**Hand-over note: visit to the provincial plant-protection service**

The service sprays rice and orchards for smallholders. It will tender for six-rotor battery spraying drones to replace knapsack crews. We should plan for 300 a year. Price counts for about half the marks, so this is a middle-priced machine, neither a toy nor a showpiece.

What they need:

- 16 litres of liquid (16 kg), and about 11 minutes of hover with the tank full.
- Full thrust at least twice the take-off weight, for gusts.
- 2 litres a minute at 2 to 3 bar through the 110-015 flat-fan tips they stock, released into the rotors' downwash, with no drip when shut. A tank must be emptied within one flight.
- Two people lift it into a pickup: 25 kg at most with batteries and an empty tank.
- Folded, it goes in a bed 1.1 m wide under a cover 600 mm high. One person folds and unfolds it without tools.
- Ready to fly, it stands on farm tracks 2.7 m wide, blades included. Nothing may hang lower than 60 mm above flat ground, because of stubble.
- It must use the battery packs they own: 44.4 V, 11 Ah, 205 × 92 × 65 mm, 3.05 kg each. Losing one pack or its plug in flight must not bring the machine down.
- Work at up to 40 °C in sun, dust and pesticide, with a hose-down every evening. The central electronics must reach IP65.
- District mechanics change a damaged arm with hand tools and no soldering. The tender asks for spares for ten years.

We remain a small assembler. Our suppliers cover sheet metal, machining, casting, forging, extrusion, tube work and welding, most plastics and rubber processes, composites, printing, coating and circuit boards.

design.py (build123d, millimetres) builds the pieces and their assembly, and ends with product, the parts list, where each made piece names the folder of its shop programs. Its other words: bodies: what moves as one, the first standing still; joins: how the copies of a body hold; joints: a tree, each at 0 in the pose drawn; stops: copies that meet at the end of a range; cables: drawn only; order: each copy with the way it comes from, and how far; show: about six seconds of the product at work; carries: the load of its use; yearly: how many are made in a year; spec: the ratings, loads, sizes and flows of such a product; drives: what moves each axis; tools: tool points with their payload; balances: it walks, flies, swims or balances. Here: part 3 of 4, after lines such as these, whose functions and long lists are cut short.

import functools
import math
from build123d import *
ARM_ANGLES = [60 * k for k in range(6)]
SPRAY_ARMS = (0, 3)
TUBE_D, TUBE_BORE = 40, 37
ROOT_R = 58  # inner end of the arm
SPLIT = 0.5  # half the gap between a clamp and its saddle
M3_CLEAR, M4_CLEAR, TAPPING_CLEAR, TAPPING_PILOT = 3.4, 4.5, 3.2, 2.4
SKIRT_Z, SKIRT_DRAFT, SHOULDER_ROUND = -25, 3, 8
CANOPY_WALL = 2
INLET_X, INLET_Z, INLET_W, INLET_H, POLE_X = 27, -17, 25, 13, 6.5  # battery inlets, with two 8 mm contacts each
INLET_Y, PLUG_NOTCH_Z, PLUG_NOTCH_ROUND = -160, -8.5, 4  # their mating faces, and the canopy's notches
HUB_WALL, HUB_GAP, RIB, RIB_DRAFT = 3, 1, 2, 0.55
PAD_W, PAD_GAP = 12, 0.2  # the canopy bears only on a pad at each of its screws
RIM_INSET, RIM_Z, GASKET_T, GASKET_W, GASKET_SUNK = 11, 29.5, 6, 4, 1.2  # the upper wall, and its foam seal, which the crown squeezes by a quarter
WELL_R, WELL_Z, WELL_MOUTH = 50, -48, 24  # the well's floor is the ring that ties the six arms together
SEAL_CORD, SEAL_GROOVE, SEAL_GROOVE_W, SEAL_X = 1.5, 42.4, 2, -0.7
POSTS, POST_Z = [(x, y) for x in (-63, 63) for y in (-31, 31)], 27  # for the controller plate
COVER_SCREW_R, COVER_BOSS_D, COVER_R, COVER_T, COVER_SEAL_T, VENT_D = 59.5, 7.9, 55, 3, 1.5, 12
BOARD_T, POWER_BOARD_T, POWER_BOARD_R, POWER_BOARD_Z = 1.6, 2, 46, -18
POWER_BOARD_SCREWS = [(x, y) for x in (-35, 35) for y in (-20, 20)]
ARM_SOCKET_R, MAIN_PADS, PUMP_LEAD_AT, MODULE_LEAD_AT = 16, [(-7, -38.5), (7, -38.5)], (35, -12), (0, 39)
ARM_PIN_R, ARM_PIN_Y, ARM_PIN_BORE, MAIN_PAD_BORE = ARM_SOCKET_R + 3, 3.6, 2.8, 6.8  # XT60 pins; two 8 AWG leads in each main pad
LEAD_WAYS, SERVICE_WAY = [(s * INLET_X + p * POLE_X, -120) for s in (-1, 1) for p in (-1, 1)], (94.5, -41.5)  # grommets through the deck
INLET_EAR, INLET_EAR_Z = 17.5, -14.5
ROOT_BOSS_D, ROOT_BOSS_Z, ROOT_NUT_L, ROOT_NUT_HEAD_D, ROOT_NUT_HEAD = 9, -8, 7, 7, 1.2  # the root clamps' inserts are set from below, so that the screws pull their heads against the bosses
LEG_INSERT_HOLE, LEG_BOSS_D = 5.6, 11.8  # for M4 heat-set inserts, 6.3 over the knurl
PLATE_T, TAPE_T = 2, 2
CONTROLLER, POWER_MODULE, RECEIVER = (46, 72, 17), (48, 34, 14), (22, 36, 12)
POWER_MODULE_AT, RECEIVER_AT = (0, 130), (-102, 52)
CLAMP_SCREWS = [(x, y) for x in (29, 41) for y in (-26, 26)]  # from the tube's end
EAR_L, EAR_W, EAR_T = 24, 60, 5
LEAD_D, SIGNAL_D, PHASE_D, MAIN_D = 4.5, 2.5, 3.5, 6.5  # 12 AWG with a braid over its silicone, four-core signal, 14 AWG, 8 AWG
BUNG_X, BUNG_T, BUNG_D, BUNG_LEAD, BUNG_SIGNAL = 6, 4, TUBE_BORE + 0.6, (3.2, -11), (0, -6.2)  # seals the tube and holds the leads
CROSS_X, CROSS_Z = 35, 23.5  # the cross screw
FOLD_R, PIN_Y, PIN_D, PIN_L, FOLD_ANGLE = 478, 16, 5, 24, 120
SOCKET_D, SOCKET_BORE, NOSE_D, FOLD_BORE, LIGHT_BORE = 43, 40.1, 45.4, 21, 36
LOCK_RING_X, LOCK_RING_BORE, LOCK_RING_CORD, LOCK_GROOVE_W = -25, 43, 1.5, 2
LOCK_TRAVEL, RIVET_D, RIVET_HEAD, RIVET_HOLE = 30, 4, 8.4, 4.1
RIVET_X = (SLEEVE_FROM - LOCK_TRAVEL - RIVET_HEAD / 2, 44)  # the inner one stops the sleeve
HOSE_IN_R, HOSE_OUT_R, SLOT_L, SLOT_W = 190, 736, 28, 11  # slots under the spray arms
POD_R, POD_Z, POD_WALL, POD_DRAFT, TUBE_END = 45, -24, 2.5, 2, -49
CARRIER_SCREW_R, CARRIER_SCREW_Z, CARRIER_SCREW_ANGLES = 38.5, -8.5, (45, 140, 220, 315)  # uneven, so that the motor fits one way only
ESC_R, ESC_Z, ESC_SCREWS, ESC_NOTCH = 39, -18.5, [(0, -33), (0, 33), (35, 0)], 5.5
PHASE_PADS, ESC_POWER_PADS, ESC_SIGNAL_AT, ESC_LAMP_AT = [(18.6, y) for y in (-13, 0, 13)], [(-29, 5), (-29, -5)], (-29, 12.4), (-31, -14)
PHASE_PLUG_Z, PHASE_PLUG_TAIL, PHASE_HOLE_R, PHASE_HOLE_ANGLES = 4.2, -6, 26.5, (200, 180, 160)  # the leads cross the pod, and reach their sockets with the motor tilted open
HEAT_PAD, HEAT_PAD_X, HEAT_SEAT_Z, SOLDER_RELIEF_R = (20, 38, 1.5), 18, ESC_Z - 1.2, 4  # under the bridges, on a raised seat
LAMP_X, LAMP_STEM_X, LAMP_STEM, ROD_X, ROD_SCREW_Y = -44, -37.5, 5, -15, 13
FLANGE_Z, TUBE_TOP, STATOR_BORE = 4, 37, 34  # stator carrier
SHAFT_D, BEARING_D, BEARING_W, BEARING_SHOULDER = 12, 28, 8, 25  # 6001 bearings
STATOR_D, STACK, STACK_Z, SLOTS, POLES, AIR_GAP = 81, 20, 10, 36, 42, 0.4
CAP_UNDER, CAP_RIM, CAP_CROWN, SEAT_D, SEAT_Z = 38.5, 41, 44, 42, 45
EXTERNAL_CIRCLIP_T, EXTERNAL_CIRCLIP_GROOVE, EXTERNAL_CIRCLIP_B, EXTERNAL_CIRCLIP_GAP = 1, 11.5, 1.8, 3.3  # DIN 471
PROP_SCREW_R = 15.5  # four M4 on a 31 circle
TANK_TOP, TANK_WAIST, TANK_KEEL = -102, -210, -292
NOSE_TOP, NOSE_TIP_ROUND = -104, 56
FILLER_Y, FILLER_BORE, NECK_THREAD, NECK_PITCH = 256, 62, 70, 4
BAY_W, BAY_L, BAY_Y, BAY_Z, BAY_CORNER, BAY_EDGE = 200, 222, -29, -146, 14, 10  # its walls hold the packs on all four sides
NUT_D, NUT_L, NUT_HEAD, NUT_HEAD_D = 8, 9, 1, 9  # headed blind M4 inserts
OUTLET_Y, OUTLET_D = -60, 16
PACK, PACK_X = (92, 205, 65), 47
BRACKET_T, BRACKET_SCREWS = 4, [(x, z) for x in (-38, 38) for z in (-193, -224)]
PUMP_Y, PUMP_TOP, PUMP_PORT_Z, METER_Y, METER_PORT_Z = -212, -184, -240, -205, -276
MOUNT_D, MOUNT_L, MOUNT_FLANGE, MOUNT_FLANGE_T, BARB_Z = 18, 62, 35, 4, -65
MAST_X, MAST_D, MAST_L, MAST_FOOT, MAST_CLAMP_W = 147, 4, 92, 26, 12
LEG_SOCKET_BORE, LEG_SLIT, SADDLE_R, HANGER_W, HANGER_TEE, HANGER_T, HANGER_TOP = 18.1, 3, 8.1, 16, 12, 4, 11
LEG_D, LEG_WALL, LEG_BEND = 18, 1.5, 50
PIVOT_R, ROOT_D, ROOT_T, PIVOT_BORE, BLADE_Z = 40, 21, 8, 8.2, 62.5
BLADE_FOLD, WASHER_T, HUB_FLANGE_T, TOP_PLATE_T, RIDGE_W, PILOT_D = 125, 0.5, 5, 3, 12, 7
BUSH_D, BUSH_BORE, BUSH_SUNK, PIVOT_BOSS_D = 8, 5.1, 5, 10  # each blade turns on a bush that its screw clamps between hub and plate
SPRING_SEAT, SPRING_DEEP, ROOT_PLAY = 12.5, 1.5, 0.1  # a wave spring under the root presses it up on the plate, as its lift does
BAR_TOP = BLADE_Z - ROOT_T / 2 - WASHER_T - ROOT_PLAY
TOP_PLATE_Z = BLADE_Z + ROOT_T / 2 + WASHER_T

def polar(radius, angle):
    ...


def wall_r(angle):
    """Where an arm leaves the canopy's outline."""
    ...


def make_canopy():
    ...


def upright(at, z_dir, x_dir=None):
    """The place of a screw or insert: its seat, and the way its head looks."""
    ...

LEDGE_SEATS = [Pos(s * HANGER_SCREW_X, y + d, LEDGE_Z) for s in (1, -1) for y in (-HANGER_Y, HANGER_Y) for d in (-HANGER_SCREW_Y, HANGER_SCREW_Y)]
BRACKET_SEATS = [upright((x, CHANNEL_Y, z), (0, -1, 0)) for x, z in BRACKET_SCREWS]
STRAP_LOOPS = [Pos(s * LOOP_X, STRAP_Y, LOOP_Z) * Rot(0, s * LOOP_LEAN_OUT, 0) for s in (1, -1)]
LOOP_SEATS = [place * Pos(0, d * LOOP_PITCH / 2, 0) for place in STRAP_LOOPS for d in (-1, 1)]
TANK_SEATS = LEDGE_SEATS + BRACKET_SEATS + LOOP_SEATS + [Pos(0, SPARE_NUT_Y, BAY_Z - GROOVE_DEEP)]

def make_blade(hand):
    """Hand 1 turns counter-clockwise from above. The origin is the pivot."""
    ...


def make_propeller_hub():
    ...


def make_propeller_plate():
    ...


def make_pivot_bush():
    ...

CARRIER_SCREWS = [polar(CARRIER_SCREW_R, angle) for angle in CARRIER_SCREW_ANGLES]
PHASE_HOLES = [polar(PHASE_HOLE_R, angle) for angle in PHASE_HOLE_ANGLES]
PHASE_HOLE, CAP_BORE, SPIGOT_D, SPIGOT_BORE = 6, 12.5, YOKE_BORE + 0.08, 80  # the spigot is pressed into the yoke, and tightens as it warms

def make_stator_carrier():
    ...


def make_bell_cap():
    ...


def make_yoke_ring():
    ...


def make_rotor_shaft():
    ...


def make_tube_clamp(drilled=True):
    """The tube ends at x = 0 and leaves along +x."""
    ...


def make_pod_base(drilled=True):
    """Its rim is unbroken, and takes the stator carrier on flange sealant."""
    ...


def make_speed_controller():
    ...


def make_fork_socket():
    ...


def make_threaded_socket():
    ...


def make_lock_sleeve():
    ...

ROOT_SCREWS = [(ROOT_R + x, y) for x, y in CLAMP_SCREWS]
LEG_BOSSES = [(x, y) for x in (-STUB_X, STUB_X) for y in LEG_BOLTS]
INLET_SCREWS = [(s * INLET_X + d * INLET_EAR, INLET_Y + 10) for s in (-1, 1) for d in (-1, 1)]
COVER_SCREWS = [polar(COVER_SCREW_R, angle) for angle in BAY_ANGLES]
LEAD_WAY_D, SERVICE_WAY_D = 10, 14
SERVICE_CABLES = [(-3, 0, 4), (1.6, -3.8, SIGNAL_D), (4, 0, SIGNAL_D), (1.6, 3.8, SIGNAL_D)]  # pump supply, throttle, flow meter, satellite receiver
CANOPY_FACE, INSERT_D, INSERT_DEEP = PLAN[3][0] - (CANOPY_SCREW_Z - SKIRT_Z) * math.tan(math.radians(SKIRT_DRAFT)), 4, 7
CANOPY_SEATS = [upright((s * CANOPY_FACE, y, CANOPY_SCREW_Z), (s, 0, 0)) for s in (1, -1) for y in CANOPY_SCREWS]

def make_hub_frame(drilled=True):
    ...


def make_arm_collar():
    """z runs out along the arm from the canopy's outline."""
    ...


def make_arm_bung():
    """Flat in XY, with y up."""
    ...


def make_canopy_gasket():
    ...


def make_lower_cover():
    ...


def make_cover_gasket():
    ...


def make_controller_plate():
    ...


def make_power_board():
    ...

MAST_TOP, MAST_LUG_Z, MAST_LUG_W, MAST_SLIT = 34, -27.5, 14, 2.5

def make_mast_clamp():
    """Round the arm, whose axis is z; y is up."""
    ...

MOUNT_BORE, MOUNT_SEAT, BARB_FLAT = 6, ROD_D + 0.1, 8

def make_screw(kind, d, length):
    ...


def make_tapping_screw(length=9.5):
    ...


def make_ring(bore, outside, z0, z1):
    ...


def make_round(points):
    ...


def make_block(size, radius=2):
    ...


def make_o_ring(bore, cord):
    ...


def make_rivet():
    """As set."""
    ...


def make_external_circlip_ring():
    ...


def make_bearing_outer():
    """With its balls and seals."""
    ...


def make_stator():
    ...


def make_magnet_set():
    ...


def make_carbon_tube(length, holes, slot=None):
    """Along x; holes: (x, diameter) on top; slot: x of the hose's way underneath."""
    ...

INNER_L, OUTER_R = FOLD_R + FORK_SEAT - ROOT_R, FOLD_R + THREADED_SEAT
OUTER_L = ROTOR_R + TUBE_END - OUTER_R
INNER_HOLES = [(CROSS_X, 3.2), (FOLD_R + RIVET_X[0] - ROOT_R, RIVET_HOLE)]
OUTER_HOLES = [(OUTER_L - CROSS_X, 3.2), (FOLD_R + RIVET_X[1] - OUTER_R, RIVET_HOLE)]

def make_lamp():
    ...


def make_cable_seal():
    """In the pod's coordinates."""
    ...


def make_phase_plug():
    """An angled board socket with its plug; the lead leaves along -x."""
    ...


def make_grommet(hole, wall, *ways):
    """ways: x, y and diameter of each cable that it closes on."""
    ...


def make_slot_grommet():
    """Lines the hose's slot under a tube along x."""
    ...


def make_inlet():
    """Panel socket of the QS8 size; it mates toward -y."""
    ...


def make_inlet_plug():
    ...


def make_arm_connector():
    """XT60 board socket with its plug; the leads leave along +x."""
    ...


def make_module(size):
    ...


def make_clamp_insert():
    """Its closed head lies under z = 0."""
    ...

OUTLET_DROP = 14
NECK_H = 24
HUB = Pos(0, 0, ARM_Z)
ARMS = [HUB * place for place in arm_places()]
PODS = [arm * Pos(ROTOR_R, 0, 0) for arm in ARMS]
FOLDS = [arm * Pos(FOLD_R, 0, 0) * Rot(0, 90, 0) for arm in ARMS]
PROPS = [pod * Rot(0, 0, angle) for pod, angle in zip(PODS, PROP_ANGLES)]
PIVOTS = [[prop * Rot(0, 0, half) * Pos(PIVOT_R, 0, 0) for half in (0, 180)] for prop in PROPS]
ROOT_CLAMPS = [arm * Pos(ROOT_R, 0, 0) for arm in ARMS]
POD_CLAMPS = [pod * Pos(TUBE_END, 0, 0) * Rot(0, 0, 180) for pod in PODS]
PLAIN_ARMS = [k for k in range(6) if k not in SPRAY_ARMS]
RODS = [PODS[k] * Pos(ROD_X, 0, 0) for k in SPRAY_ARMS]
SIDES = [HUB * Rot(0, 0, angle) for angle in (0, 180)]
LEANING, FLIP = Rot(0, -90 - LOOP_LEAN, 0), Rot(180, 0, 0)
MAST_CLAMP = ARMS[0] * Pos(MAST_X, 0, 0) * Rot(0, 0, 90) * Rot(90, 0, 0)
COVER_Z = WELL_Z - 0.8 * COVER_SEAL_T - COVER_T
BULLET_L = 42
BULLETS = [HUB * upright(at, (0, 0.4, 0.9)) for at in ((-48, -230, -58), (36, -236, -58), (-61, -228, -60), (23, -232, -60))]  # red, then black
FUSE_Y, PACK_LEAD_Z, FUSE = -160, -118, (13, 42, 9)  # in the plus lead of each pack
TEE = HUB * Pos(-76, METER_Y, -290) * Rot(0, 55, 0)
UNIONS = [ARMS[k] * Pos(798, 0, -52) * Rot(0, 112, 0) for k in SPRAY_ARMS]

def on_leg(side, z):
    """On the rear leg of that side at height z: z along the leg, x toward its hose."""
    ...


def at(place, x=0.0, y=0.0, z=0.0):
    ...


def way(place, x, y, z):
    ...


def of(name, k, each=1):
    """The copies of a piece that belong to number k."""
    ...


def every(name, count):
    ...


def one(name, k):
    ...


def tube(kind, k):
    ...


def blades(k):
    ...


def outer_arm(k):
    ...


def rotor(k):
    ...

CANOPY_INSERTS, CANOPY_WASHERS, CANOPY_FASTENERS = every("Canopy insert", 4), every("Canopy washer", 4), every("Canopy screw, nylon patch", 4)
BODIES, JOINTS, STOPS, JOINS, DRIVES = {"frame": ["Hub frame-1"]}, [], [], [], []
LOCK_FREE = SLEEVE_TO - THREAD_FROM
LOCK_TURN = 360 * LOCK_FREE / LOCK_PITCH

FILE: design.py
for k in range(6):
    n, blade_names = k + 1, [f"blade {k + 1}{letter}" for letter in "ab"]
    BODIES |= {f"arm {n}": outer_arm(k), f"sleeve {n}": [one("Lock sleeve", k)], f"rotor {n}": rotor(k), **{name: [copy] for name, copy in zip(blade_names, blades(k))}}
    JOINTS += [
        {"name": f"lock {n}", "type": "turn-slide", "on": "frame", "moves": f"sleeve {n}", "at": at(FOLDS[k]), "axis": way(ARMS[k], -1, 0, 0), "range": {"slide": [0, LOCK_TRAVEL]},
         "holds_by": [one("Sleeve O-ring", k), one("Lock sleeve", k)]},
        {"name": f"fold {n}", "type": "hinge", "on": "frame", "moves": f"arm {n}", "at": at(ARMS[k], FOLD_R, PIN_Y), "axis": [0, 0, 1], "range": [0, FOLD_ANGLE],
         "after": {f"lock {n}.slide": LOCK_TRAVEL, blade_names[0]: 90, blade_names[1]: -90}, "holds_by": [one("Lock sleeve", k), one("Threaded socket", k)]},
        {"name": f"rotor {n}", "type": "hinge", "on": f"arm {n}", "moves": f"rotor {n}", "at": at(PODS[k]), "axis": [0, 0, 1]},
        *[{"name": name, "type": "hinge", "on": f"rotor {n}", "moves": name, "at": at(pivot, z=BLADE_Z), "axis": [0, 0, 1], "range": [-BLADE_FOLD, BLADE_FOLD], "holds_by": [washer, copy]}
          for name, pivot, copy, washer in zip(blade_names, PIVOTS[k], blades(k), of("Blade washer", k, 4)[::2])]]
    STOPS += [{"joint": f"fold {n}", "at": end, "between": [one("Threaded socket", k), one("Fork socket", k)]} for end in (0, FOLD_ANGLE)]
    STOPS += [{"joint": f"lock {n}.slide", "at": end, "between": [one("Lock sleeve", k), other]} for end, other in ((0, one("Fork socket", k)), (LOCK_TRAVEL, one("Socket rivet", 2 * k)))]
    STOPS += [{"joint": name, "at": end, "between": [copy, one("Propeller hub", k)]} for name, copy in zip(blade_names, blades(k)) for end in (-BLADE_FOLD, BLADE_FOLD)]
    DRIVES += [{"joint": f"rotor {n}", "by": [one("Stator", k), one("Rotor magnets", k)], "rated": 2.4, "peak": 5.5, "speed": 3180 * 6}]
    JOINS += [[tube("inner", k), one("Fork socket", k), "glue"], [tube("outer", k), one("Threaded socket", k), "glue"],
              [one("Fold pin", k), one("Fork socket", k), "press"],  # it springs out in the tongue too, and about 2 N m of friction keeps a folded arm where it is put
              [one("Arm collar", k), "Hub frame-1", "glue"], [one("Thermal pad", k), one("Pod base", k), "glue"],
              [tube("inner", k), one("Tube clamp", k), "clamp"], [tube("outer", k), one("Tube clamp", 6 + k), "clamp"],  # against the saddles of hub and pod
              [one("Arm bung", k), tube("inner", k), "press"], [one("Arm bung", 6 + k), tube("outer", k), "press"], [one("Pod grommet", k), one("Pod base", k), "press"],
              [one("Stator", k), one("Stator carrier", k), "glue"], [one("Rotor magnets", k), one("Yoke ring", k), "glue"],  # heat-cured epoxy
              [one("Yoke ring", k), one("Bell cap", k), "press"],  # with retaining compound; the bell is then balanced with putty to G 6.3, and the blades are paired by mass
              [one("Rotor shaft", k), one("Bell cap", k), "press"], [one("Pod lamp", k), one("Pod base", k), "glue"], [one("Arm connector", k), "Power board-1", "solder"]]
    JOINS += [[ring, one("Stator carrier", k), "glue"] for ring in of("Bearing outer ring", k, 2)]
    JOINS += [[ring, one("Rotor shaft", k), "press"] for ring in of("Bearing inner ring", k, 2)]  # a j5 push fit between shim and circlip
    JOINS += [[plug, one("Speed controller", k), "solder"] for plug in of("Phase plug", k, 3)]
BODIES |= {"pump shaft": ["Pump rotor-1"], "filler cap": ["Filler cap-1"]}
JOINTS += [{"name": "pump", "type": "hinge", "on": "frame", "moves": "pump shaft", "at": at(HUB, 0, PUMP_Y, PUMP_TOP - 20), "axis": [0, 0, 1]},
           {"name": "filler cap", "type": "screw", "on": "frame", "moves": "filler cap", "at": at(HUB, 0, FILLER_Y, NOSE_TOP + NECK_H), "axis": [0, 0, 1], "pitch": NECK_PITCH, "range": [0, 1260], "comes_out": True}]
DRIVES += [{"joint": "pump", "by": ["Pump-1", "Pump rotor-1"], "rated": 0.15, "peak": 0.3, "speed": 3000 * 6}]
JOINS += [[insert, "Hub frame-1", "press"] for insert in every("Clamp insert", 24) + every("Leg insert", 8) + CANOPY_INSERTS]  # knurled, and pressed in hot
JOINS += [[insert, "Tank-1", "press"] for insert in every("Tank insert", len(TANK_SEATS))]  # pressed in hot: each holds about 900 N, and carries 64 at full thrust
JOINS += [["Filler neck-1", "Tank-1", "weld"], ["Tank outlet-1", "Tank-1", "weld"],  # spin welds
          ["Service grommet-1", "Hub frame-1", "press"],  # buttoned into the deck between its lips
          ["Vent plug-1", "Lower cover-1", "snap"], ["Mast clamp-1", tube("inner", 0), "clamp"],
          ["Mast-1", "Mast clamp-1", "glue"], ["Satellite receiver-1", "Mast-1", "glue"], ["Controller pad-1", "Controller plate-1", "glue"], ["Flight controller-1", "Controller pad-1", "glue"],
          ["Power module-1", "Hub frame-1", "glue"], ["Radio receiver-1", "Hub frame-1", "glue"], ["Canopy gasket-1", "Hub frame-1", "glue"]]  # pad, modules and gasket by adhesive tape
for s in range(2):
    JOINS += [[one("Tank rail", s), one("Skid loop", s), "weld"], [one("Hose tie", s), one("Skid loop", s), "tie"],  # the weld is TIG
              [one("Battery plug", s), one("Battery inlet", s), "press"],  # plugged in by hand, and held by its sprung contacts
              ["Battery strap-1", one("Strap loop", s), "sew"],  # sewn at one end; the other is drawn tight through its loop and closed on itself
              [one("Battery pack", s), "Tank-1", "rests"],  # and is held down by the strap
              [one("Drop rod", s), one("Rod mount", s), "glue"], [one("Nozzle body", s), one("Drop rod", s), "snap"],
              *[[cap, one("Nozzle body", s), "press"] for cap in of("Nozzle cap", s, 2)]]  # a quarter-turn bayonet on a gasket


# ================================================================ cables and hoses
# Supply rails
#   44.4 V, 99 A hovering full, 45 A empty, 300 A for three seconds: two 12S packs in parallel, charged alike. Each gives half (50 A, 150 A) through its own 150 A fuse,
#       8 AWG leads, bullet plugs and inlet to the power board, and can hold the hover alone if the other's fuse or plug opens. Pulling both inlet plugs cuts every drive.
#   44.4 V, 16 A each (50 A for three seconds): power board, XT60, two 12 AWG leads inside each arm, speed controller; from it three plugged phase leads to the stator.
#       A pod comes with its loom, which is drawn through the arm plug first; the slit bungs then go over it.
#   12 V, 0.3 A: made on each speed controller, for its gate drivers and the pod's lamp.
#   44.4 V, 1.4 A: power board, 3 A fuse, pump with its own driver.
#   5 V, 3 A: power board, 3 A fuse, power module, flight controller; from that the radio receiver, satellite receiver and flow meter.
# Signals: throttle and CAN from the flight controller inside each arm; throttle to the pump; pulses from the flow meter. The radio disarms the motors.
def stop(place, point, heading=None, body="frame"):
    return [body, at(place, *point)] + ([way(place, *heading)] if heading else [])


def cable(d, finish, *stops):
    return {"d": d, "finish": finish, "through": list(stops)}


RED, DARK, HOSE, SLEEVED = "#c8283c rubber", "black rubber", "#e0d8c8 plastic", "light grey rubber"
X, BACK_X, Y, BACK_Y, Z, BACK_Z = (1, 0, 0), (-1, 0, 0), (0, 1, 0), (0, -1, 0), (0, 0, 1), (0, 0, -1)
BOARD_TOP, ESC_TOP = POWER_BOARD_Z + POWER_BOARD_T, ESC_Z + BOARD_T
CONTROLLER_Z = POST_Z + PLATE_T + TAPE_T


COIL_R, COIL_STEP = 12, 20  # a quarter turn in each step
FOLD_LANES = {0: (-12, 0), 90: (-4, -7), 180: (2, 0), 270: (-4, 7)}  # y and z in the fold, by the place in the coil: hose, plus lead, signal lead, minus lead


def along_arm(k, lane):
    """Through the fold. On each side the bundle lies in an open coil, which gives 80 mm and draws it back; folding takes 59 of the hose, which bends at R 28, and 42 of the leads, at R 20."""
    arm, outer, twist, (y, z) = ARMS[k], f"arm {k + 1}", math.pi * COIL_R / 2, FOLD_LANES[lane]

    def coil(start, first, count, body):
        turns = [polar(1, lane + first + 90 * i) for i in range(count)]
        return [stop(arm, (start + COIL_STEP * i, COIL_R * c, COIL_R * s), (COIL_STEP, -twist * s, twist * c), body) for i, (c, s) in enumerate(turns)]

    return [*coil(236, 315, 7, "frame"), *[stop(arm, (FOLD_R - d, y, z), X) for d in (80, 50, 14)], *[stop(arm, (FOLD_R + d, y, z), X, outer) for d in (14, 26, 56)], *coil(575, 225, 6 if lane else 5, outer)]


def through_bung(clamp, y, z, sense, body="frame"):
    """sense: 1 if the cable runs along the clamp's x."""
    return [stop(clamp, (x, sense * y, z), (sense, 0, 0), body) for x in (BUNG_X, BUNG_X + BUNG_T)[::sense]]


def arm_cables(k):
    arm, pod, outer, side = ARMS[k], PODS[k], f"arm {k + 1}", 1 if k in (0, 1, 5) else -1
    (lead_y, lead_z), root, end = BUNG_LEAD, ROOT_CLAMPS[k], POD_CLAMPS[k]
    leads = [cable(LEAD_D, colour, stop(arm, (ARM_SOCKET_R + 26, s * ARM_PIN_Y, BOARD_TOP + 4.2), X), *through_bung(root, s * lead_y, lead_z, 1), stop(arm, (HOSE_IN_R, s * COIL_R, 0), X), *along_arm(k, 180 - 90 * s),
                   stop(arm, (HOSE_OUT_R - 10, s * COIL_R, 0), X, outer), *through_bung(end, s * lead_y, lead_z, -1, outer), stop(pod, (-42, s * lead_y, lead_z), X, outer), stop(pod, (px, py, ESC_TOP), (1, 0.2 * s, -1), outer))
             for colour, s, (px, py) in zip((RED, DARK), (1, -1), ESC_POWER_PADS)]
    port = (side * CONTROLLER[0] / 2, 22 * (0, 1, 1, 0, -1, -1)[k], CONTROLLER_Z + 7)
    signal = cable(SIGNAL_D, "grey rubber", stop(HUB, port, (side, 0, 0)), stop(HUB, (side * 36, port[1], POST_Z - 2), BACK_Z), stop(arm, (43, 0, 3), (0.3, 0, -1)), stop(arm, (54, *BUNG_SIGNAL), X),
                   *through_bung(root, *BUNG_SIGNAL, 1), stop(arm, (HOSE_IN_R, 0, COIL_R), X), *along_arm(k, 180), stop(arm, (HOSE_OUT_R - 10, 0, 8), X, outer), *through_bung(end, *BUNG_SIGNAL, -1, outer),
                   stop(pod, (-41, *BUNG_SIGNAL), X, outer), stop(pod, (-32, 6, -6), (0.5, 1, -0.2), outer), stop(pod, (*ESC_SIGNAL_AT, ESC_TOP), BACK_Z, outer))
    level = ESC_TOP + PHASE_PLUG_Z
    phases = [cable(PHASE_D, colour, stop(pod, (x + PHASE_PLUG_TAIL, y, level), BACK_X, outer), *[stop(pod, (hx + d, hy, level), BACK_X, outer) for d in (23, 11)],
                    *[stop(pod, (hx, hy, z), Z, outer) for z in (level + 11, STACK_Z - 3.5)]) for colour, (x, y), (hx, hy) in zip((RED, "blue rubber", DARK), PHASE_PADS, PHASE_HOLES)]
    lamp = cable(1.6, DARK, stop(pod, (LAMP_STEM_X, 0, POD_Z + POD_WALL), (0, -0.4, 1), outer), stop(pod, (LAMP_STEM_X, -6, -14), (0, -1, 0.8), outer), stop(pod, (*ESC_LAMP_AT, ESC_TOP), (0.3, 0, -1), outer))
    return [*leads, signal, *phases, lamp]


def spray_hose(s):
    k, side = SPRAY_ARMS[s], 1 - 2 * s
    arm, outer, beside = ARMS[k], f"arm {k + 1}", (LEG_D / 2 + 4.2, 0, 0)
    start = [stop(TEE, (0, 0, -8), BACK_Z), stop(HUB, (-150, -216, -312), (-1, -0.1, 0.3))] if s else [
        stop(TEE, (0, 8, 0), Y), stop(HUB, (-40, -150, -303), (1, 0.3, 0)), stop(HUB, (90, -160, -303), (1, -0.4, 0)), stop(HUB, (160, -206, -290), (1, -0.4, 0.7))]
    return [cable(8, HOSE, *start, *[stop(on_leg(side, z), beside, Z) for z in (-235, -160, -110)], stop(HUB, (side * 112, -122, -74), (side * 0.2, 1, 0)), stop(HUB, (side * 128, -50, -66), (side * 0.3, 1, 0.2)),
                  stop(arm, (HOSE_IN_R - 24, 0, -42), (1, 0, 0.8)), stop(arm, (HOSE_IN_R, 0, -19), (1, 0, 1)), *along_arm(k, 0),
                  stop(arm, (HOSE_OUT_R - 40, 2, -11), X, outer), stop(arm, (HOSE_OUT_R, 0, -19), (1, 0, -0.9), outer), stop(UNIONS[s], (0, 0, -20), Z, outer), stop(UNIONS[s], (0, 0, -4), Z, outer)),
            cable(8, HOSE, stop(UNIONS[s], (0, 0, 4), Z, outer), stop(UNIONS[s], (0, 0, 20), Z, outer), stop(RODS[s], (-BARB_FLAT - 16, 0, BARB_Z), X, outer), stop(RODS[s], (-BARB_FLAT - 5, 0, BARB_Z), X, outer))]


def battery_cables(s):
    """Pack s to its inlet, and on to the power board. Each pole of the board takes a lead from both inlets."""
    side, out = 2 * s - 1, []
    for colour, pole, bullet in ((RED, 1, BULLETS[s]), (DARK, -1, BULLETS[2 + s])):
        x, pack_x, deck_y, (pad_x, pad_y) = side * INLET_X + pole * POLE_X, side * PACK_X + pole * POLE_X, LEAD_WAYS[0][1], MAIN_PADS[pole > 0]
        ends = [FUSE_Y - FUSE[1] / 2, FUSE_Y + FUSE[1] / 2] * (pole > 0) + [BAY_Y - PACK[1] / 2]
        first, *stub = [stop(HUB, (pack_x, y, PACK_LEAD_Z), Y) for y in ends]
        arch, beside = (22, -1) if pole == side else (28 + 7 * s, 1)  # the inner two cross
        out += [cable(MAIN_D, colour, stop(HUB, (x, INLET_Y - 26, INLET_Z), BACK_Y), stop(bullet, (0, 0, 0), BACK_Z)),
                cable(MAIN_D, SLEEVED, stop(bullet, (0, 0, -BULLET_L), BACK_Z), stop(HUB, (pack_x, -216, -127), (0, 1, 0.2)), stop(HUB, (pack_x, FUSE_Y - FUSE[1] / 2 - 4, PACK_LEAD_Z), Y), first), *([cable(MAIN_D, SLEEVED, *stub)] if stub else []),
                cable(MAIN_D, colour, stop(HUB, (x, INLET_Y + 20, INLET_Z), Y), stop(HUB, (x, deck_y, -2), (0, 0.28, 1)), stop(HUB, ((x + 2 * pad_x) / 3, -80, arch), (pad_x - x, 70, -6)),
                      stop(HUB, (pad_x, pad_y + beside * MAIN_D / 2, BOARD_TOP), BACK_Z))]
    return out


def from_service_way(n):
    x, y = SERVICE_WAY[0] + SERVICE_CABLES[n][0], SERVICE_WAY[1] + SERVICE_CABLES[n][1]
    return [stop(HUB, (x - 16, y + 1, 16), (1, -0.1, 0)), stop(HUB, (x, y, 0), BACK_Z), stop(HUB, (x, y, -30), BACK_Z)]


def down_to_pump(n):
    """Behind the rear leg, through its tie beside the hose, and along the tank's lower edge."""
    beside = (LEG_D / 2 + 1.4, (-6.4, 5.4, 7.6)[n], 0)
    return [*from_service_way(n), stop(HUB, (96 + 3 * n, -62, -66), (0, -1, -0.2)), stop(HUB, (88 + 3 * n, -108, -68), (0.1, -1, -0.2)), *[stop(on_leg(1, z), beside, BACK_Z) for z in (-110, -160, -235)],
            stop(HUB, (150, -192 + 3 * n, -286), (-1, 0.3, -0.4)), stop(HUB, (78, -176 + 3 * n, -286), (-1, -0.2, 0.2))]


CONTROLLER_SIDE = CONTROLLER[0] / 2

CABLES = [c for k in range(6) for c in arm_cables(k)] + [c for s in range(2) for c in spray_hose(s) + battery_cables(s)] + [
    cable(4, DARK, stop(HUB, (*PUMP_LEAD_AT, BOARD_TOP), Z), stop(HUB, (42, -24, 8), (0.7, -1, 0.5)), stop(HUB, (58, -39, 15), (1, -0.3, 0)), *down_to_pump(0),
          stop(HUB, (40, -192, -256), Z), stop(HUB, (40, -196, -212), Z), stop(HUB, (23, PUMP_Y, -194), BACK_X)),  # pump supply
    cable(SIGNAL_D, DARK, stop(HUB, (CONTROLLER_SIDE, -10, CONTROLLER_Z + 10), X), stop(HUB, (70, -24, 36), (1, -0.3, -0.3)), *down_to_pump(1),
          stop(HUB, (44, -189, -256), Z), stop(HUB, (44, -194, -212), Z), stop(HUB, (23, PUMP_Y + 5, -192), BACK_X)),  # pump throttle
    cable(SIGNAL_D, DARK, stop(HUB, (CONTROLLER_SIDE, -14, CONTROLLER_Z + 13), X), stop(HUB, (70, -28, 39), (1, -0.3, -0.3)), *down_to_pump(2), stop(HUB, (13, METER_Y + 12, METER_PORT_Z - 4), BACK_X)),  # flow meter
    cable(SIGNAL_D, DARK, stop(HUB, (CONTROLLER_SIDE, -6, CONTROLLER_Z + 13), X), stop(HUB, (70, -20, 39), (1, -0.3, -0.3)), *from_service_way(3), stop(HUB, (120, -36, -44), X), stop(HUB, (MAST_X, -29, -14), Z),
          stop(HUB, (MAST_X, -24, 18), (0, 0.6, 1)), stop(HUB, (MAST_X, -4, 54), Z), stop(HUB, (MAST_X, -4, MAST_FOOT + MAST_L - 8), Z), stop(HUB, (MAST_X, -8, MAST_FOOT + MAST_L), Z)),  # satellite receiver
    cable(3.5, RED, stop(HUB, (*MODULE_LEAD_AT, BOARD_TOP), Z), stop(HUB, (0, 58, 10), Y), stop(HUB, (0, POWER_MODULE_AT[1] - POWER_MODULE[1] / 2, 7), Y)),  # power module's supply
    cable(2.5, DARK, stop(HUB, (8, POWER_MODULE_AT[1] - POWER_MODULE[1] / 2, 9), BACK_Y), stop(HUB, (6, 76, 26), (0, -1, 0.6)), stop(HUB, (6, CONTROLLER[1] / 2, CONTROLLER_Z + 7), BACK_Y)),  # 5 V
    cable(2.5, "grey rubber", stop(HUB, (*RECEIVER_AT, RECEIVER[2] - SPLIT), Z), stop(HUB, (-80, 26, 36), (1, -0.6, 0.2)), stop(HUB, (-CONTROLLER_SIDE, 10, CONTROLLER_Z + 12), X)),  # radio
    cable(12, HOSE, stop(HUB, (-16, OUTLET_Y, TANK_KEEL - OUTLET_DROP), BACK_X), stop(HUB, (-40, OUTLET_Y, TANK_KEEL - OUTLET_DROP), BACK_X), stop(HUB, (-148, -150, -304), (-0.1, -1, 0.1)), stop(HUB, (-112, -216, -254), (1, -0.1, 0.7)), stop(HUB, (-48, PUMP_Y, PUMP_PORT_Z), X), stop(HUB, (-28, PUMP_Y, PUMP_PORT_Z), X)),  # suction
    cable(8, HOSE, stop(HUB, (28, PUMP_Y, PUMP_PORT_Z), X), stop(HUB, (48, PUMP_Y, PUMP_PORT_Z), X), stop(HUB, (84, -216, -236), X), stop(HUB, (114, -222, -262), BACK_Z), stop(HUB, (84, -214, -288), BACK_X), stop(HUB, (30, METER_Y, METER_PORT_Z), BACK_X), stop(HUB, (20, METER_Y, METER_PORT_Z), BACK_X)),  # to the meter
    cable(8, HOSE, stop(HUB, (-20, METER_Y, METER_PORT_Z), BACK_X), stop(HUB, (-32, METER_Y, METER_PORT_Z), BACK_X), stop(TEE, (0, 0, 20), BACK_Z), stop(TEE, (0, 0, 8), BACK_Z)),  # to the tee
]


# ================================================================ order of assembly
def put(names, heading=None, travel=30, **more):
    return {"put": [names] if isinstance(names, str) else names, **({"from": list(heading), "travel": travel} if heading else {}), **more}


def group(name, *steps):
    return {"group": name, "steps": list(steps)}


def build_arm(k):
    n, out, inward = k + 1, way(ARMS[k], *X), way(ARMS[k], *BACK_X)
    bearings = list(zip(of("Bearing inner ring", k, 2), of("Bearing outer ring", k, 2)))
    return [
        group(f"bell {n}", put(one("Bell cap", k)), put(one("Yoke ring", k), BACK_Z), put(one("Rotor magnets", k), BACK_Z, 40), put(one("Rotor shaft", k), Z, 60), put(one("Shaft shim", k), BACK_Z, 50),
              put(list(bearings[1]), BACK_Z, 50)),
        group(f"motor {n}", put(one("Stator carrier", k)), put(of("Phase grommet", k, 3), Z), put(one("Stator", k), Z, 40), put(f"@bell {n}", Z, 60), put(list(bearings[0]), BACK_Z), put(one("Shaft circlip", k), BACK_Z)),
        group(f"controller {n}", put(one("Speed controller", k)), put(of("Phase plug", k, 3), Z)),  # plug and socket are drawn as one; they are mated before the motor is laid shut
        group(f"pod {n}", put(one("Pod base", k)), put(one("Pod lamp", k), BACK_Z), put(one("Pod grommet", k), inward), put(one("Thermal pad", k), Z), put(f"@controller {n}", Z), put(of("Board screw, thread lock", k, len(ESC_SCREWS)), Z),
              put(f"@motor {n}", Z), put(of("Carrier screw, thread lock", k, 4), BACK_Z)),
        group(f"whole arm {n}", put(one("Fork socket", k)), put(one("Sleeve O-ring", k), inward, 80), put(one("Threaded socket", k), out), put(one("Fold pin", k), Z, 40), put(one("Lock sleeve", k), inward, 110),
              put(tube("inner", k), inward, 70), put(tube("outer", k), out, 70), put(of("Socket rivet", k, 2), Z), put(one("Arm bung", k), inward), put(one("Arm bung", 6 + k), out),
              *([put(of("Slot grommet", SPRAY_ARMS.index(k), 2), BACK_Z)] if k in SPRAY_ARMS else []), put(f"@pod {n}", BACK_Z, 80), put(one("Tube clamp", 6 + k), Z),
              put(of("Clamp screw, thread lock", 6 + k, 4), Z), put(one("Cross screw, thread lock", 6 + k), Z),
              *([put("Mast clamp-1", inward, 110), put("Mast screw, thread lock-1", Y)] if k == 0 else []))]


def fit_arm(k):
    out = way(ARMS[k], *X)
    return [put(one("Arm collar", k), out), put(one("Collar O-ring", k), out), put(f"@whole arm {k + 1}", out, 140), put(one("Tube clamp", k), Z, 40), put(of("Clamp screw, thread lock", k, 4), Z), put(one("Cross screw, thread lock", k), Z)]


def fit_skid(s):
    inward = way(SIDES[s] * LEANING, *X)
    sockets = of("Leg socket", s, 2)
    return [group(f"skid {s + 1}", put(one("Skid loop", s)), put(one("Tank rail", s), [-v for v in inward], 120), put(sockets[0], way(SIDES[s], *Y), 45), put(sockets[1], way(SIDES[s], *BACK_Y), 45),
                  put(of("Tank hanger", s, 2), Z), put(of("Hanger bolt", s, 2), Z, 35), put(of("Rail spacer", s, 2), BACK_Z, 25), put(of("Hanger nut", s, 2), BACK_Z, 15)),
            put(f"@skid {s + 1}", BACK_Z), put(of("Leg bolt, thread lock", s, 4), BACK_Z, 45)]


def fit_nozzle(s):
    return [group(f"spray rod {s + 1}", put(one("Rod mount", s)), put(one("Hose barb", s), way(RODS[s], *BACK_X)), put(one("Drop rod", s), BACK_Z)),
            put(f"@spray rod {s + 1}", BACK_Z), put(of("Mount screw, thread lock", s, 2), BACK_Z, 15), put(one("Nozzle body", s), BACK_Z), put(of("Nozzle cap", s, 2), BACK_Z), put(one("Hose clip", s), way(RODS[s], *BACK_X), 13),
            put(one("Hose union", s), BACK_Y)]


def fit_propeller(k):
    washers = of("Blade washer", k, 4)
    return [put(one("Propeller hub", k), Z), put(of("Propeller screw, thread lock", k, 4), Z), put(of("Pivot bush", k, 2), Z), put(of("Pivot wave spring", k, 2), Z),
            put(washers[::2], Z), put(blades(k), Z), put(washers[1::2], Z), put(one("Propeller plate", k), Z), put(of("Pivot screw, thread lock", k, 2), Z)]


TANK_INSERTS, TANK_SCREWS, HUB_SCREWS = every("Tank insert", len(TANK_SEATS)), every("Tank screw, thread lock", 16), every("Hub screw", 12)
SHOULDERS, PACK_LIFT = [way(place, *Z) for place in STRAP_LOOPS], 19
ORDER = [
    put("Hub frame-1"), put(every("Clamp insert", 24), BACK_Z, 50), put(every("Leg insert", 8), BACK_Z), put(CANOPY_INSERTS[:2], X), put(CANOPY_INSERTS[2:], BACK_X),
    put(every("Lead grommet", len(LEAD_WAYS)) + ["Service grommet-1"], Z),
    group("distribution", put("Power board-1"), put(every("Arm connector", 6), Z)), put("@distribution", Z, 60), put(HUB_SCREWS[:4], Z),
    put(every("Battery inlet", 2), BACK_Z), put(HUB_SCREWS[4:8], BACK_Z), put("Cover gasket-1", BACK_Z),
    group("cover", put("Lower cover-1"), put("Vent plug-1", BACK_Z)), put("@cover", BACK_Z), put(every("Cover screw", 6), BACK_Z),
    *[step for s in range(2) for step in fit_skid(s)], *[step for k in range(6) for step in build_arm(k) + fit_arm(k)],
    put(["Power module-1", "Radio receiver-1"], Z, 40), put("Controller plate-1", Z), put(HUB_SCREWS[8:], Z), put("Controller pad-1", Z), put("Flight controller-1", Z),
    group("tank", put("Tank-1"), put(TANK_INSERTS[:8] + TANK_INSERTS[16:], Z), put(TANK_INSERTS[8:12], BACK_Y), put(TANK_INSERTS[12:14], SHOULDERS[0]), put(TANK_INSERTS[14:16], SHOULDERS[1]),
          put("Filler neck-1", Z), put("Tank outlet-1", BACK_Z), put("Pump bracket-1", BACK_Y), put(TANK_SCREWS[8:12], BACK_Y), put(["Pump-1", "Pump rotor-1"], BACK_Y), put("Flow meter-1", BACK_Y), put(every("Foot screw, thread lock", 4), BACK_Y, 12)),
    put("@tank", BACK_Z, 120), put(TANK_SCREWS[:8], Z, 15),
    put("Strap loop-1", SHOULDERS[0], 12), put(TANK_SCREWS[12:14], SHOULDERS[0], 12), put("Strap loop-2", SHOULDERS[1], 12), put(TANK_SCREWS[14:], SHOULDERS[1], 12),
    put("Canopy gasket-1", Z), put("Canopy-1", Z, 100), put(CANOPY_WASHERS[:2], X, 15), put(CANOPY_WASHERS[2:], BACK_X, 15),
    put(CANOPY_FASTENERS[:2], X, 15), put(CANOPY_FASTENERS[2:], BACK_X, 15), put("Mast-1", Z), put("Satellite receiver-1", Z),
    put("Strainer-1", Z, 60), put("Filler cap-1", Z), put("Hose tee-1", BACK_Y), put(every("Hose tie", 2), in_place="tied"),
    *[step for s in range(2) for step in fit_nozzle(s)], *[step for k in range(6) for step in fit_propeller(k)],
    put(every("Battery pack", 2), path=[[0, 0, PACK_LIFT], [0, -BAY_L - 40, 0]]),  # over the bay's rear rim
    put(every("Main fuse", 2), BACK_Y), put("Battery strap-1", in_place="threaded"), put(every("Battery plug", 2), BACK_Y), put(every("Red bullet plug", 2) + every("Black bullet plug", 2), BACK_Y),
]


def spin(turns):
    return {f"rotor {k + 1}": 360 * turns * (1 if k % 2 else -1) for k in range(6)}


def each_arm(**values):
    names = {"turn": "lock {}.turn", "slide": "lock {}.slide", "fold": "fold {}", "first": "blade {}a", "second": "blade {}b"}
    return {names[word].format(k + 1): value for word, value in values.items() for k in range(6)}


SHOW = [{"move": each_arm(turn=LOCK_TURN, slide=LOCK_FREE, first=90, second=-90), "seconds": 0.8}, {"move": each_arm(slide=LOCK_TRAVEL), "seconds": 0.2},
        {"move": each_arm(fold=FOLD_ANGLE), "seconds": 1.1}, {"move": each_arm(fold=0), "seconds": 1.1},
        {"move": each_arm(slide=LOCK_FREE), "seconds": 0.2}, {"move": each_arm(turn=0, slide=0, first=0, second=0), "seconds": 0.8},
        {"move": spin(1), "seconds": 1}, {"move": spin(6) | {"pump": 1800}, "seconds": 2.5, "steady": True}]

if __name__ == "__main__":
    inner_tube, outer_tube = make_carbon_tube(INNER_L, INNER_HOLES), make_carbon_tube(OUTER_L, OUTER_HOLES)
    spray_inner, spray_outer = make_carbon_tube(INNER_L, INNER_HOLES, HOSE_IN_R - ROOT_R), make_carbon_tube(OUTER_L, OUTER_HOLES, HOSE_OUT_R - OUTER_R)
    pivots, clamps = [pivot for pair in PIVOTS for pivot in pair], ROOT_CLAMPS + POD_CLAMPS
    collars = [arm * upright((wall_r(angle), 0, 0), X) for arm, angle in zip(ARMS, ARM_ANGLES)]
    bearing_seats = [pod * Pos(0, 0, z) for pod in PODS for z in (-SPLIT, TUBE_TOP - BEARING_W)]
    tank_screw_seats = [HUB * seat * Pos(0, 0, NUT_HEAD + t) for seats, t in ((LEDGE_SEATS, HANGER_T), (BRACKET_SEATS, BRACKET_T), (LOOP_SEATS, 2)) for seat in seats]
    hub_screw_seats = [HUB * Pos(x, y, BOARD_TOP) for x, y in POWER_BOARD_SCREWS] + [HUB * Pos(x, y, INLET_EAR_Z - 2.5) * FLIP for x, y in INLET_SCREWS] + [HUB * Pos(x, y, POST_Z + PLATE_T) for x, y in POSTS]
    bullet = make_round([(0, 0), (4, 0), (5.8, -8), (5.8, -20), (5.2, -21), (5.8, -22), (5.8, 6 - BULLET_L), (4, -BULLET_L), (0, -BULLET_L)])

    def copies(places, piece):
        return [place * piece for place in places]

    assembly = Compound(children=[
        HUB * make_hub_frame(),  # Hub frame-1
        HUB * make_canopy(),  # Canopy-1
        HUB * Pos(0, 0, RIM_Z - GASKET_SUNK) * make_canopy_gasket(),  # Canopy gasket-1
        HUB * Pos(0, 0, COVER_Z) * make_lower_cover(),  # Lower cover-1
        HUB * Pos(0, 0, WELL_Z - 0.9 * COVER_SEAL_T) * make_cover_gasket(),  # Cover gasket-1
        HUB * Pos(0, 0, COVER_Z) * make_round([(0, -4), (8, -4), (8, 0), (VENT_D / 2, 0), (VENT_D / 2, COVER_T), (VENT_D / 2 + 0.4, COVER_T), (VENT_D / 2 - 0.6, 6), (5, 6), (5, -2), (0, -2)]),  # Vent plug-1
        *copies([HUB * Pos(x, y, COVER_Z) * FLIP for x, y in COVER_SCREWS], make_tapping_screw(13)),  # Cover screw
        *copies(hub_screw_seats, make_tapping_screw()),  # Hub screw
        *copies([HUB * seat * Pos(0, 0, 0.4) for seat in CANOPY_SEATS], make_ring(TAPPING_CLEAR, 7, 0, 0.5)),  # Canopy washer
        *copies([HUB * seat * Pos(0, 0, 0.9) for seat in CANOPY_SEATS], make_screw("ISO7380", 3, 6)),  # Canopy screw, nylon patch
        *copies([HUB * seat * Pos(0, 0, -CANOPY_WALL - PAD_GAP - 0.1) for seat in CANOPY_SEATS], make_ring(3, INSERT_D, -3, 0)),  # Canopy insert
        *copies([arm * Pos(x, y, ROOT_BOSS_Z) for arm in ARMS for x, y in ROOT_SCREWS], make_clamp_insert()),  # Clamp insert
        *copies([HUB * Pos(x, y, SKIRT_Z) * FLIP for x, y in LEG_BOSSES], make_ring(4, LEG_INSERT_HOLE, -8, 0)),  # Leg insert
        *copies([HUB * Pos(x, y, -SPLIT) for x, y in LEAD_WAYS], make_grommet(LEAD_WAY_D, HUB_WALL, (0, 0, MAIN_D))),  # Lead grommet
        HUB * Pos(*SERVICE_WAY, -SPLIT) * make_grommet(SERVICE_WAY_D, HUB_WALL, *SERVICE_CABLES),  # Service grommet-1
        HUB * Pos(0, 0, POWER_BOARD_Z) * make_power_board(),  # Power board-1
        *copies([arm * Pos(ARM_SOCKET_R, 0, BOARD_TOP) for arm in ARMS], make_arm_connector()),  # Arm connector
        *copies([HUB * Pos(s * INLET_X, INLET_Y, INLET_Z) for s in (-1, 1)], make_inlet()),  # Battery inlet
        *copies([HUB * Pos(s * INLET_X, INLET_Y, INLET_Z) for s in (-1, 1)], make_inlet_plug()),  # Battery plug
        *copies([HUB * Pos(s * PACK_X + POLE_X, FUSE_Y, PACK_LEAD_Z - FUSE[2] / 2) for s in (-1, 1)], make_block(FUSE)),  # Main fuse
        *copies(BULLETS[:2], bullet),  # Red bullet plug
        *copies(BULLETS[2:], bullet),  # Black bullet plug
        HUB * Pos(0, 0, POST_Z) * make_controller_plate(),  # Controller plate-1
        HUB * Pos(0, 0, POST_Z + PLATE_T) * make_block((CONTROLLER[0] - 4, CONTROLLER[1] - 4, TAPE_T)),  # Controller pad-1
        HUB * Pos(0, 0, CONTROLLER_Z) * make_module(CONTROLLER),  # Flight controller-1
        HUB * Pos(*POWER_MODULE_AT, -SPLIT) * make_module(POWER_MODULE),  # Power module-1
        HUB * Pos(*RECEIVER_AT, -SPLIT) * make_module(RECEIVER),  # Radio receiver-1
        MAST_CLAMP * make_mast_clamp(),  # Mast clamp-1
        MAST_CLAMP * upright((MAST_LUG_W / 2, MAST_LUG_Z, 0), X) * make_screw("ISO4762", 3, 12),  # Mast screw, thread lock-1
        HUB * Pos(MAST_X, 0, MAST_FOOT) * make_round([(0, 0), (MAST_D / 2, 0), (MAST_D / 2, MAST_L), (0, MAST_L)]),  # Mast-1
        HUB * Pos(MAST_X, 0, MAST_FOOT + MAST_L) * make_round([(0, 0), (MAST_D / 2 + 0.05, 0), (MAST_D / 2 + 0.05, -8), (2.7, -8), (5, 0), (24, 0), (26, 2), (26, 9), (22, 13), (0, 14)]),  # Satellite receiver-1
        # arms
        *copies([ROOT_CLAMPS[k] for k in PLAIN_ARMS], inner_tube),  # Inner tube
        *copies([ROOT_CLAMPS[k] for k in SPRAY_ARMS], spray_inner),  # Spray inner tube
        *copies([ARMS[k] * Pos(OUTER_R, 0, 0) for k in PLAIN_ARMS], outer_tube),  # Outer tube
        *copies([ARMS[k] * Pos(OUTER_R, 0, 0) for k in SPRAY_ARMS], spray_outer),  # Spray outer tube
        *copies(collars, make_arm_collar()),  # Arm collar
        *copies([collar * Pos(0, 0, SEAL_X) for collar in collars], make_o_ring(TUBE_D, SEAL_CORD)),  # Collar O-ring
        *copies([clamp * upright((BUNG_X, 0, 0), X, Y) for clamp in clamps], make_arm_bung()),  # Arm bung
        *copies([ARMS[k] * Pos(r, 0, 0) for k in SPRAY_ARMS for r in (HOSE_IN_R, HOSE_OUT_R)], make_slot_grommet()),  # Slot grommet
        *copies(clamps, make_tube_clamp()),  # Tube clamp
        *copies([clamp * Pos(x, y, SPLIT + EAR_T) for clamp in clamps for x, y in CLAMP_SCREWS], make_screw("ISO4762", 3, 12)),  # Clamp screw, thread lock
        *copies([clamp * Pos(CROSS_X, 0, CROSS_Z) for clamp in clamps], make_screw("ISO7380", 3, 6)),  # Cross screw, thread lock
        *copies(FOLDS, make_fork_socket()),  # Fork socket
        *copies(FOLDS, make_threaded_socket()),  # Threaded socket
        *copies(FOLDS, make_lock_sleeve()),  # Lock sleeve
        *copies([fold * Pos(0, 0, LOCK_RING_X) for fold in FOLDS], make_o_ring(LOCK_RING_BORE, LOCK_RING_CORD)),  # Sleeve O-ring
        *copies([arm * Pos(FOLD_R, PIN_Y, -PIN_L / 2) for arm in ARMS], make_round([(1.5, 0), (2.2, 0), (PIN_D / 2, 1), (PIN_D / 2, PIN_L - 1), (2.2, PIN_L), (1.5, PIN_L)])),  # Fold pin
        *copies([arm * Pos(FOLD_R + x, 0, SOCKET_D / 2) for arm in ARMS for x in RIVET_X], make_rivet()),  # Socket rivet
        # pods
        *copies(PODS, make_pod_base()),  # Pod base
        *copies([pod * Pos(LAMP_X, 0, POD_Z) for pod in PODS], make_lamp()),  # Pod lamp
        *copies(PODS, make_cable_seal()),  # Pod grommet
        *copies([pod * Pos(HEAT_PAD_X, 0, (HEAT_SEAT_Z + ESC_Z - HEAT_PAD[2]) / 2) for pod in PODS], make_block(HEAT_PAD)),  # Thermal pad
        *copies([pod * Pos(0, 0, ESC_Z) for pod in PODS], make_speed_controller()),  # Speed controller
        *copies([pod * Pos(x, y, ESC_TOP) for pod in PODS for x, y in ESC_SCREWS], make_screw("ISO7380", 3, 6)),  # Board screw, thread lock
        *copies(PODS, make_stator_carrier()),  # Stator carrier
        *copies([pod * Pos(x, y, CARRIER_SCREW_Z) * FLIP for pod in PODS for x, y in CARRIER_SCREWS], make_screw("ISO4762", 3, 12)),  # Carrier screw, thread lock
        *copies([pod * Pos(x, y, FLANGE_Z) for pod in PODS for x, y in PHASE_HOLES], make_grommet(PHASE_HOLE, FLANGE_Z + SPLIT, (0, 0, PHASE_D))),  # Phase grommet
        *copies([pod * Pos(x, y, ESC_TOP) for pod in PODS for x, y in PHASE_PADS], make_phase_plug()),  # Phase plug
        *copies(PODS, make_stator()),  # Stator
        *copies(bearing_seats, make_bearing_outer()),  # Bearing outer ring
        *copies(bearing_seats, make_ring(SHAFT_D, 17.1, 0, BEARING_W)),  # Bearing inner ring
        # rotors
        *copies(PROPS, make_rotor_shaft()),  # Rotor shaft
        *copies(PROPS, make_ring(SHAFT_D + 0.1, 18, TUBE_TOP, CAP_UNDER)),  # Shaft shim
        *copies([prop * Pos(0, 0, -SPLIT - 0.1 - EXTERNAL_CIRCLIP_T) for prop in PROPS], make_external_circlip_ring()),  # Shaft circlip
        *copies(PROPS, make_bell_cap()),  # Bell cap
        *copies(PROPS, make_yoke_ring()),  # Yoke ring
        *copies(PROPS, make_magnet_set()),  # Rotor magnets
        *copies(PROPS, make_propeller_hub()),  # Propeller hub
        *copies([prop * Pos(*polar(PROP_SCREW_R, 45 + 90 * i), SEAT_Z + HUB_FLANGE_T) for prop in PROPS for i in range(4)], make_screw("ISO4762", 4, 10)),  # Propeller screw, thread lock
        *copies([prop * Pos(0, 0, TOP_PLATE_Z) for prop in PROPS], make_propeller_plate()),  # Propeller plate
        *copies([pivot * Pos(0, 0, BAR_TOP - BUSH_SUNK) for pivot in pivots], make_pivot_bush()),  # Pivot bush
        *copies([pivot * Pos(0, 0, TOP_PLATE_Z + TOP_PLATE_T) for pivot in pivots], make_screw("ISO7380", 5, 25)),  # Pivot screw, thread lock
        *copies([pivot * Pos(0, 0, BAR_TOP) for pivot in pivots], make_ring(9, 12, -SPRING_DEEP, ROOT_PLAY)),  # Pivot wave spring
        *copies([pivot * Pos(0, 0, z) for pivot in pivots for z in (BAR_TOP + ROOT_PLAY, TOP_PLATE_Z - WASHER_T)], make_ring(PIVOT_BORE, 18, 0, WASHER_T)),  # Blade washer
        *copies([pivot * Pos(0, 0, BLADE_Z) for pair in PIVOTS[::2] for pivot in pair], make_blade(-1)),  # Blade CW

        *copies([pivot * Pos(0, 0, BLADE_Z) for pair in PIVOTS[1::2] for pivot in pair], make_blade(1)),  # Blade CCW
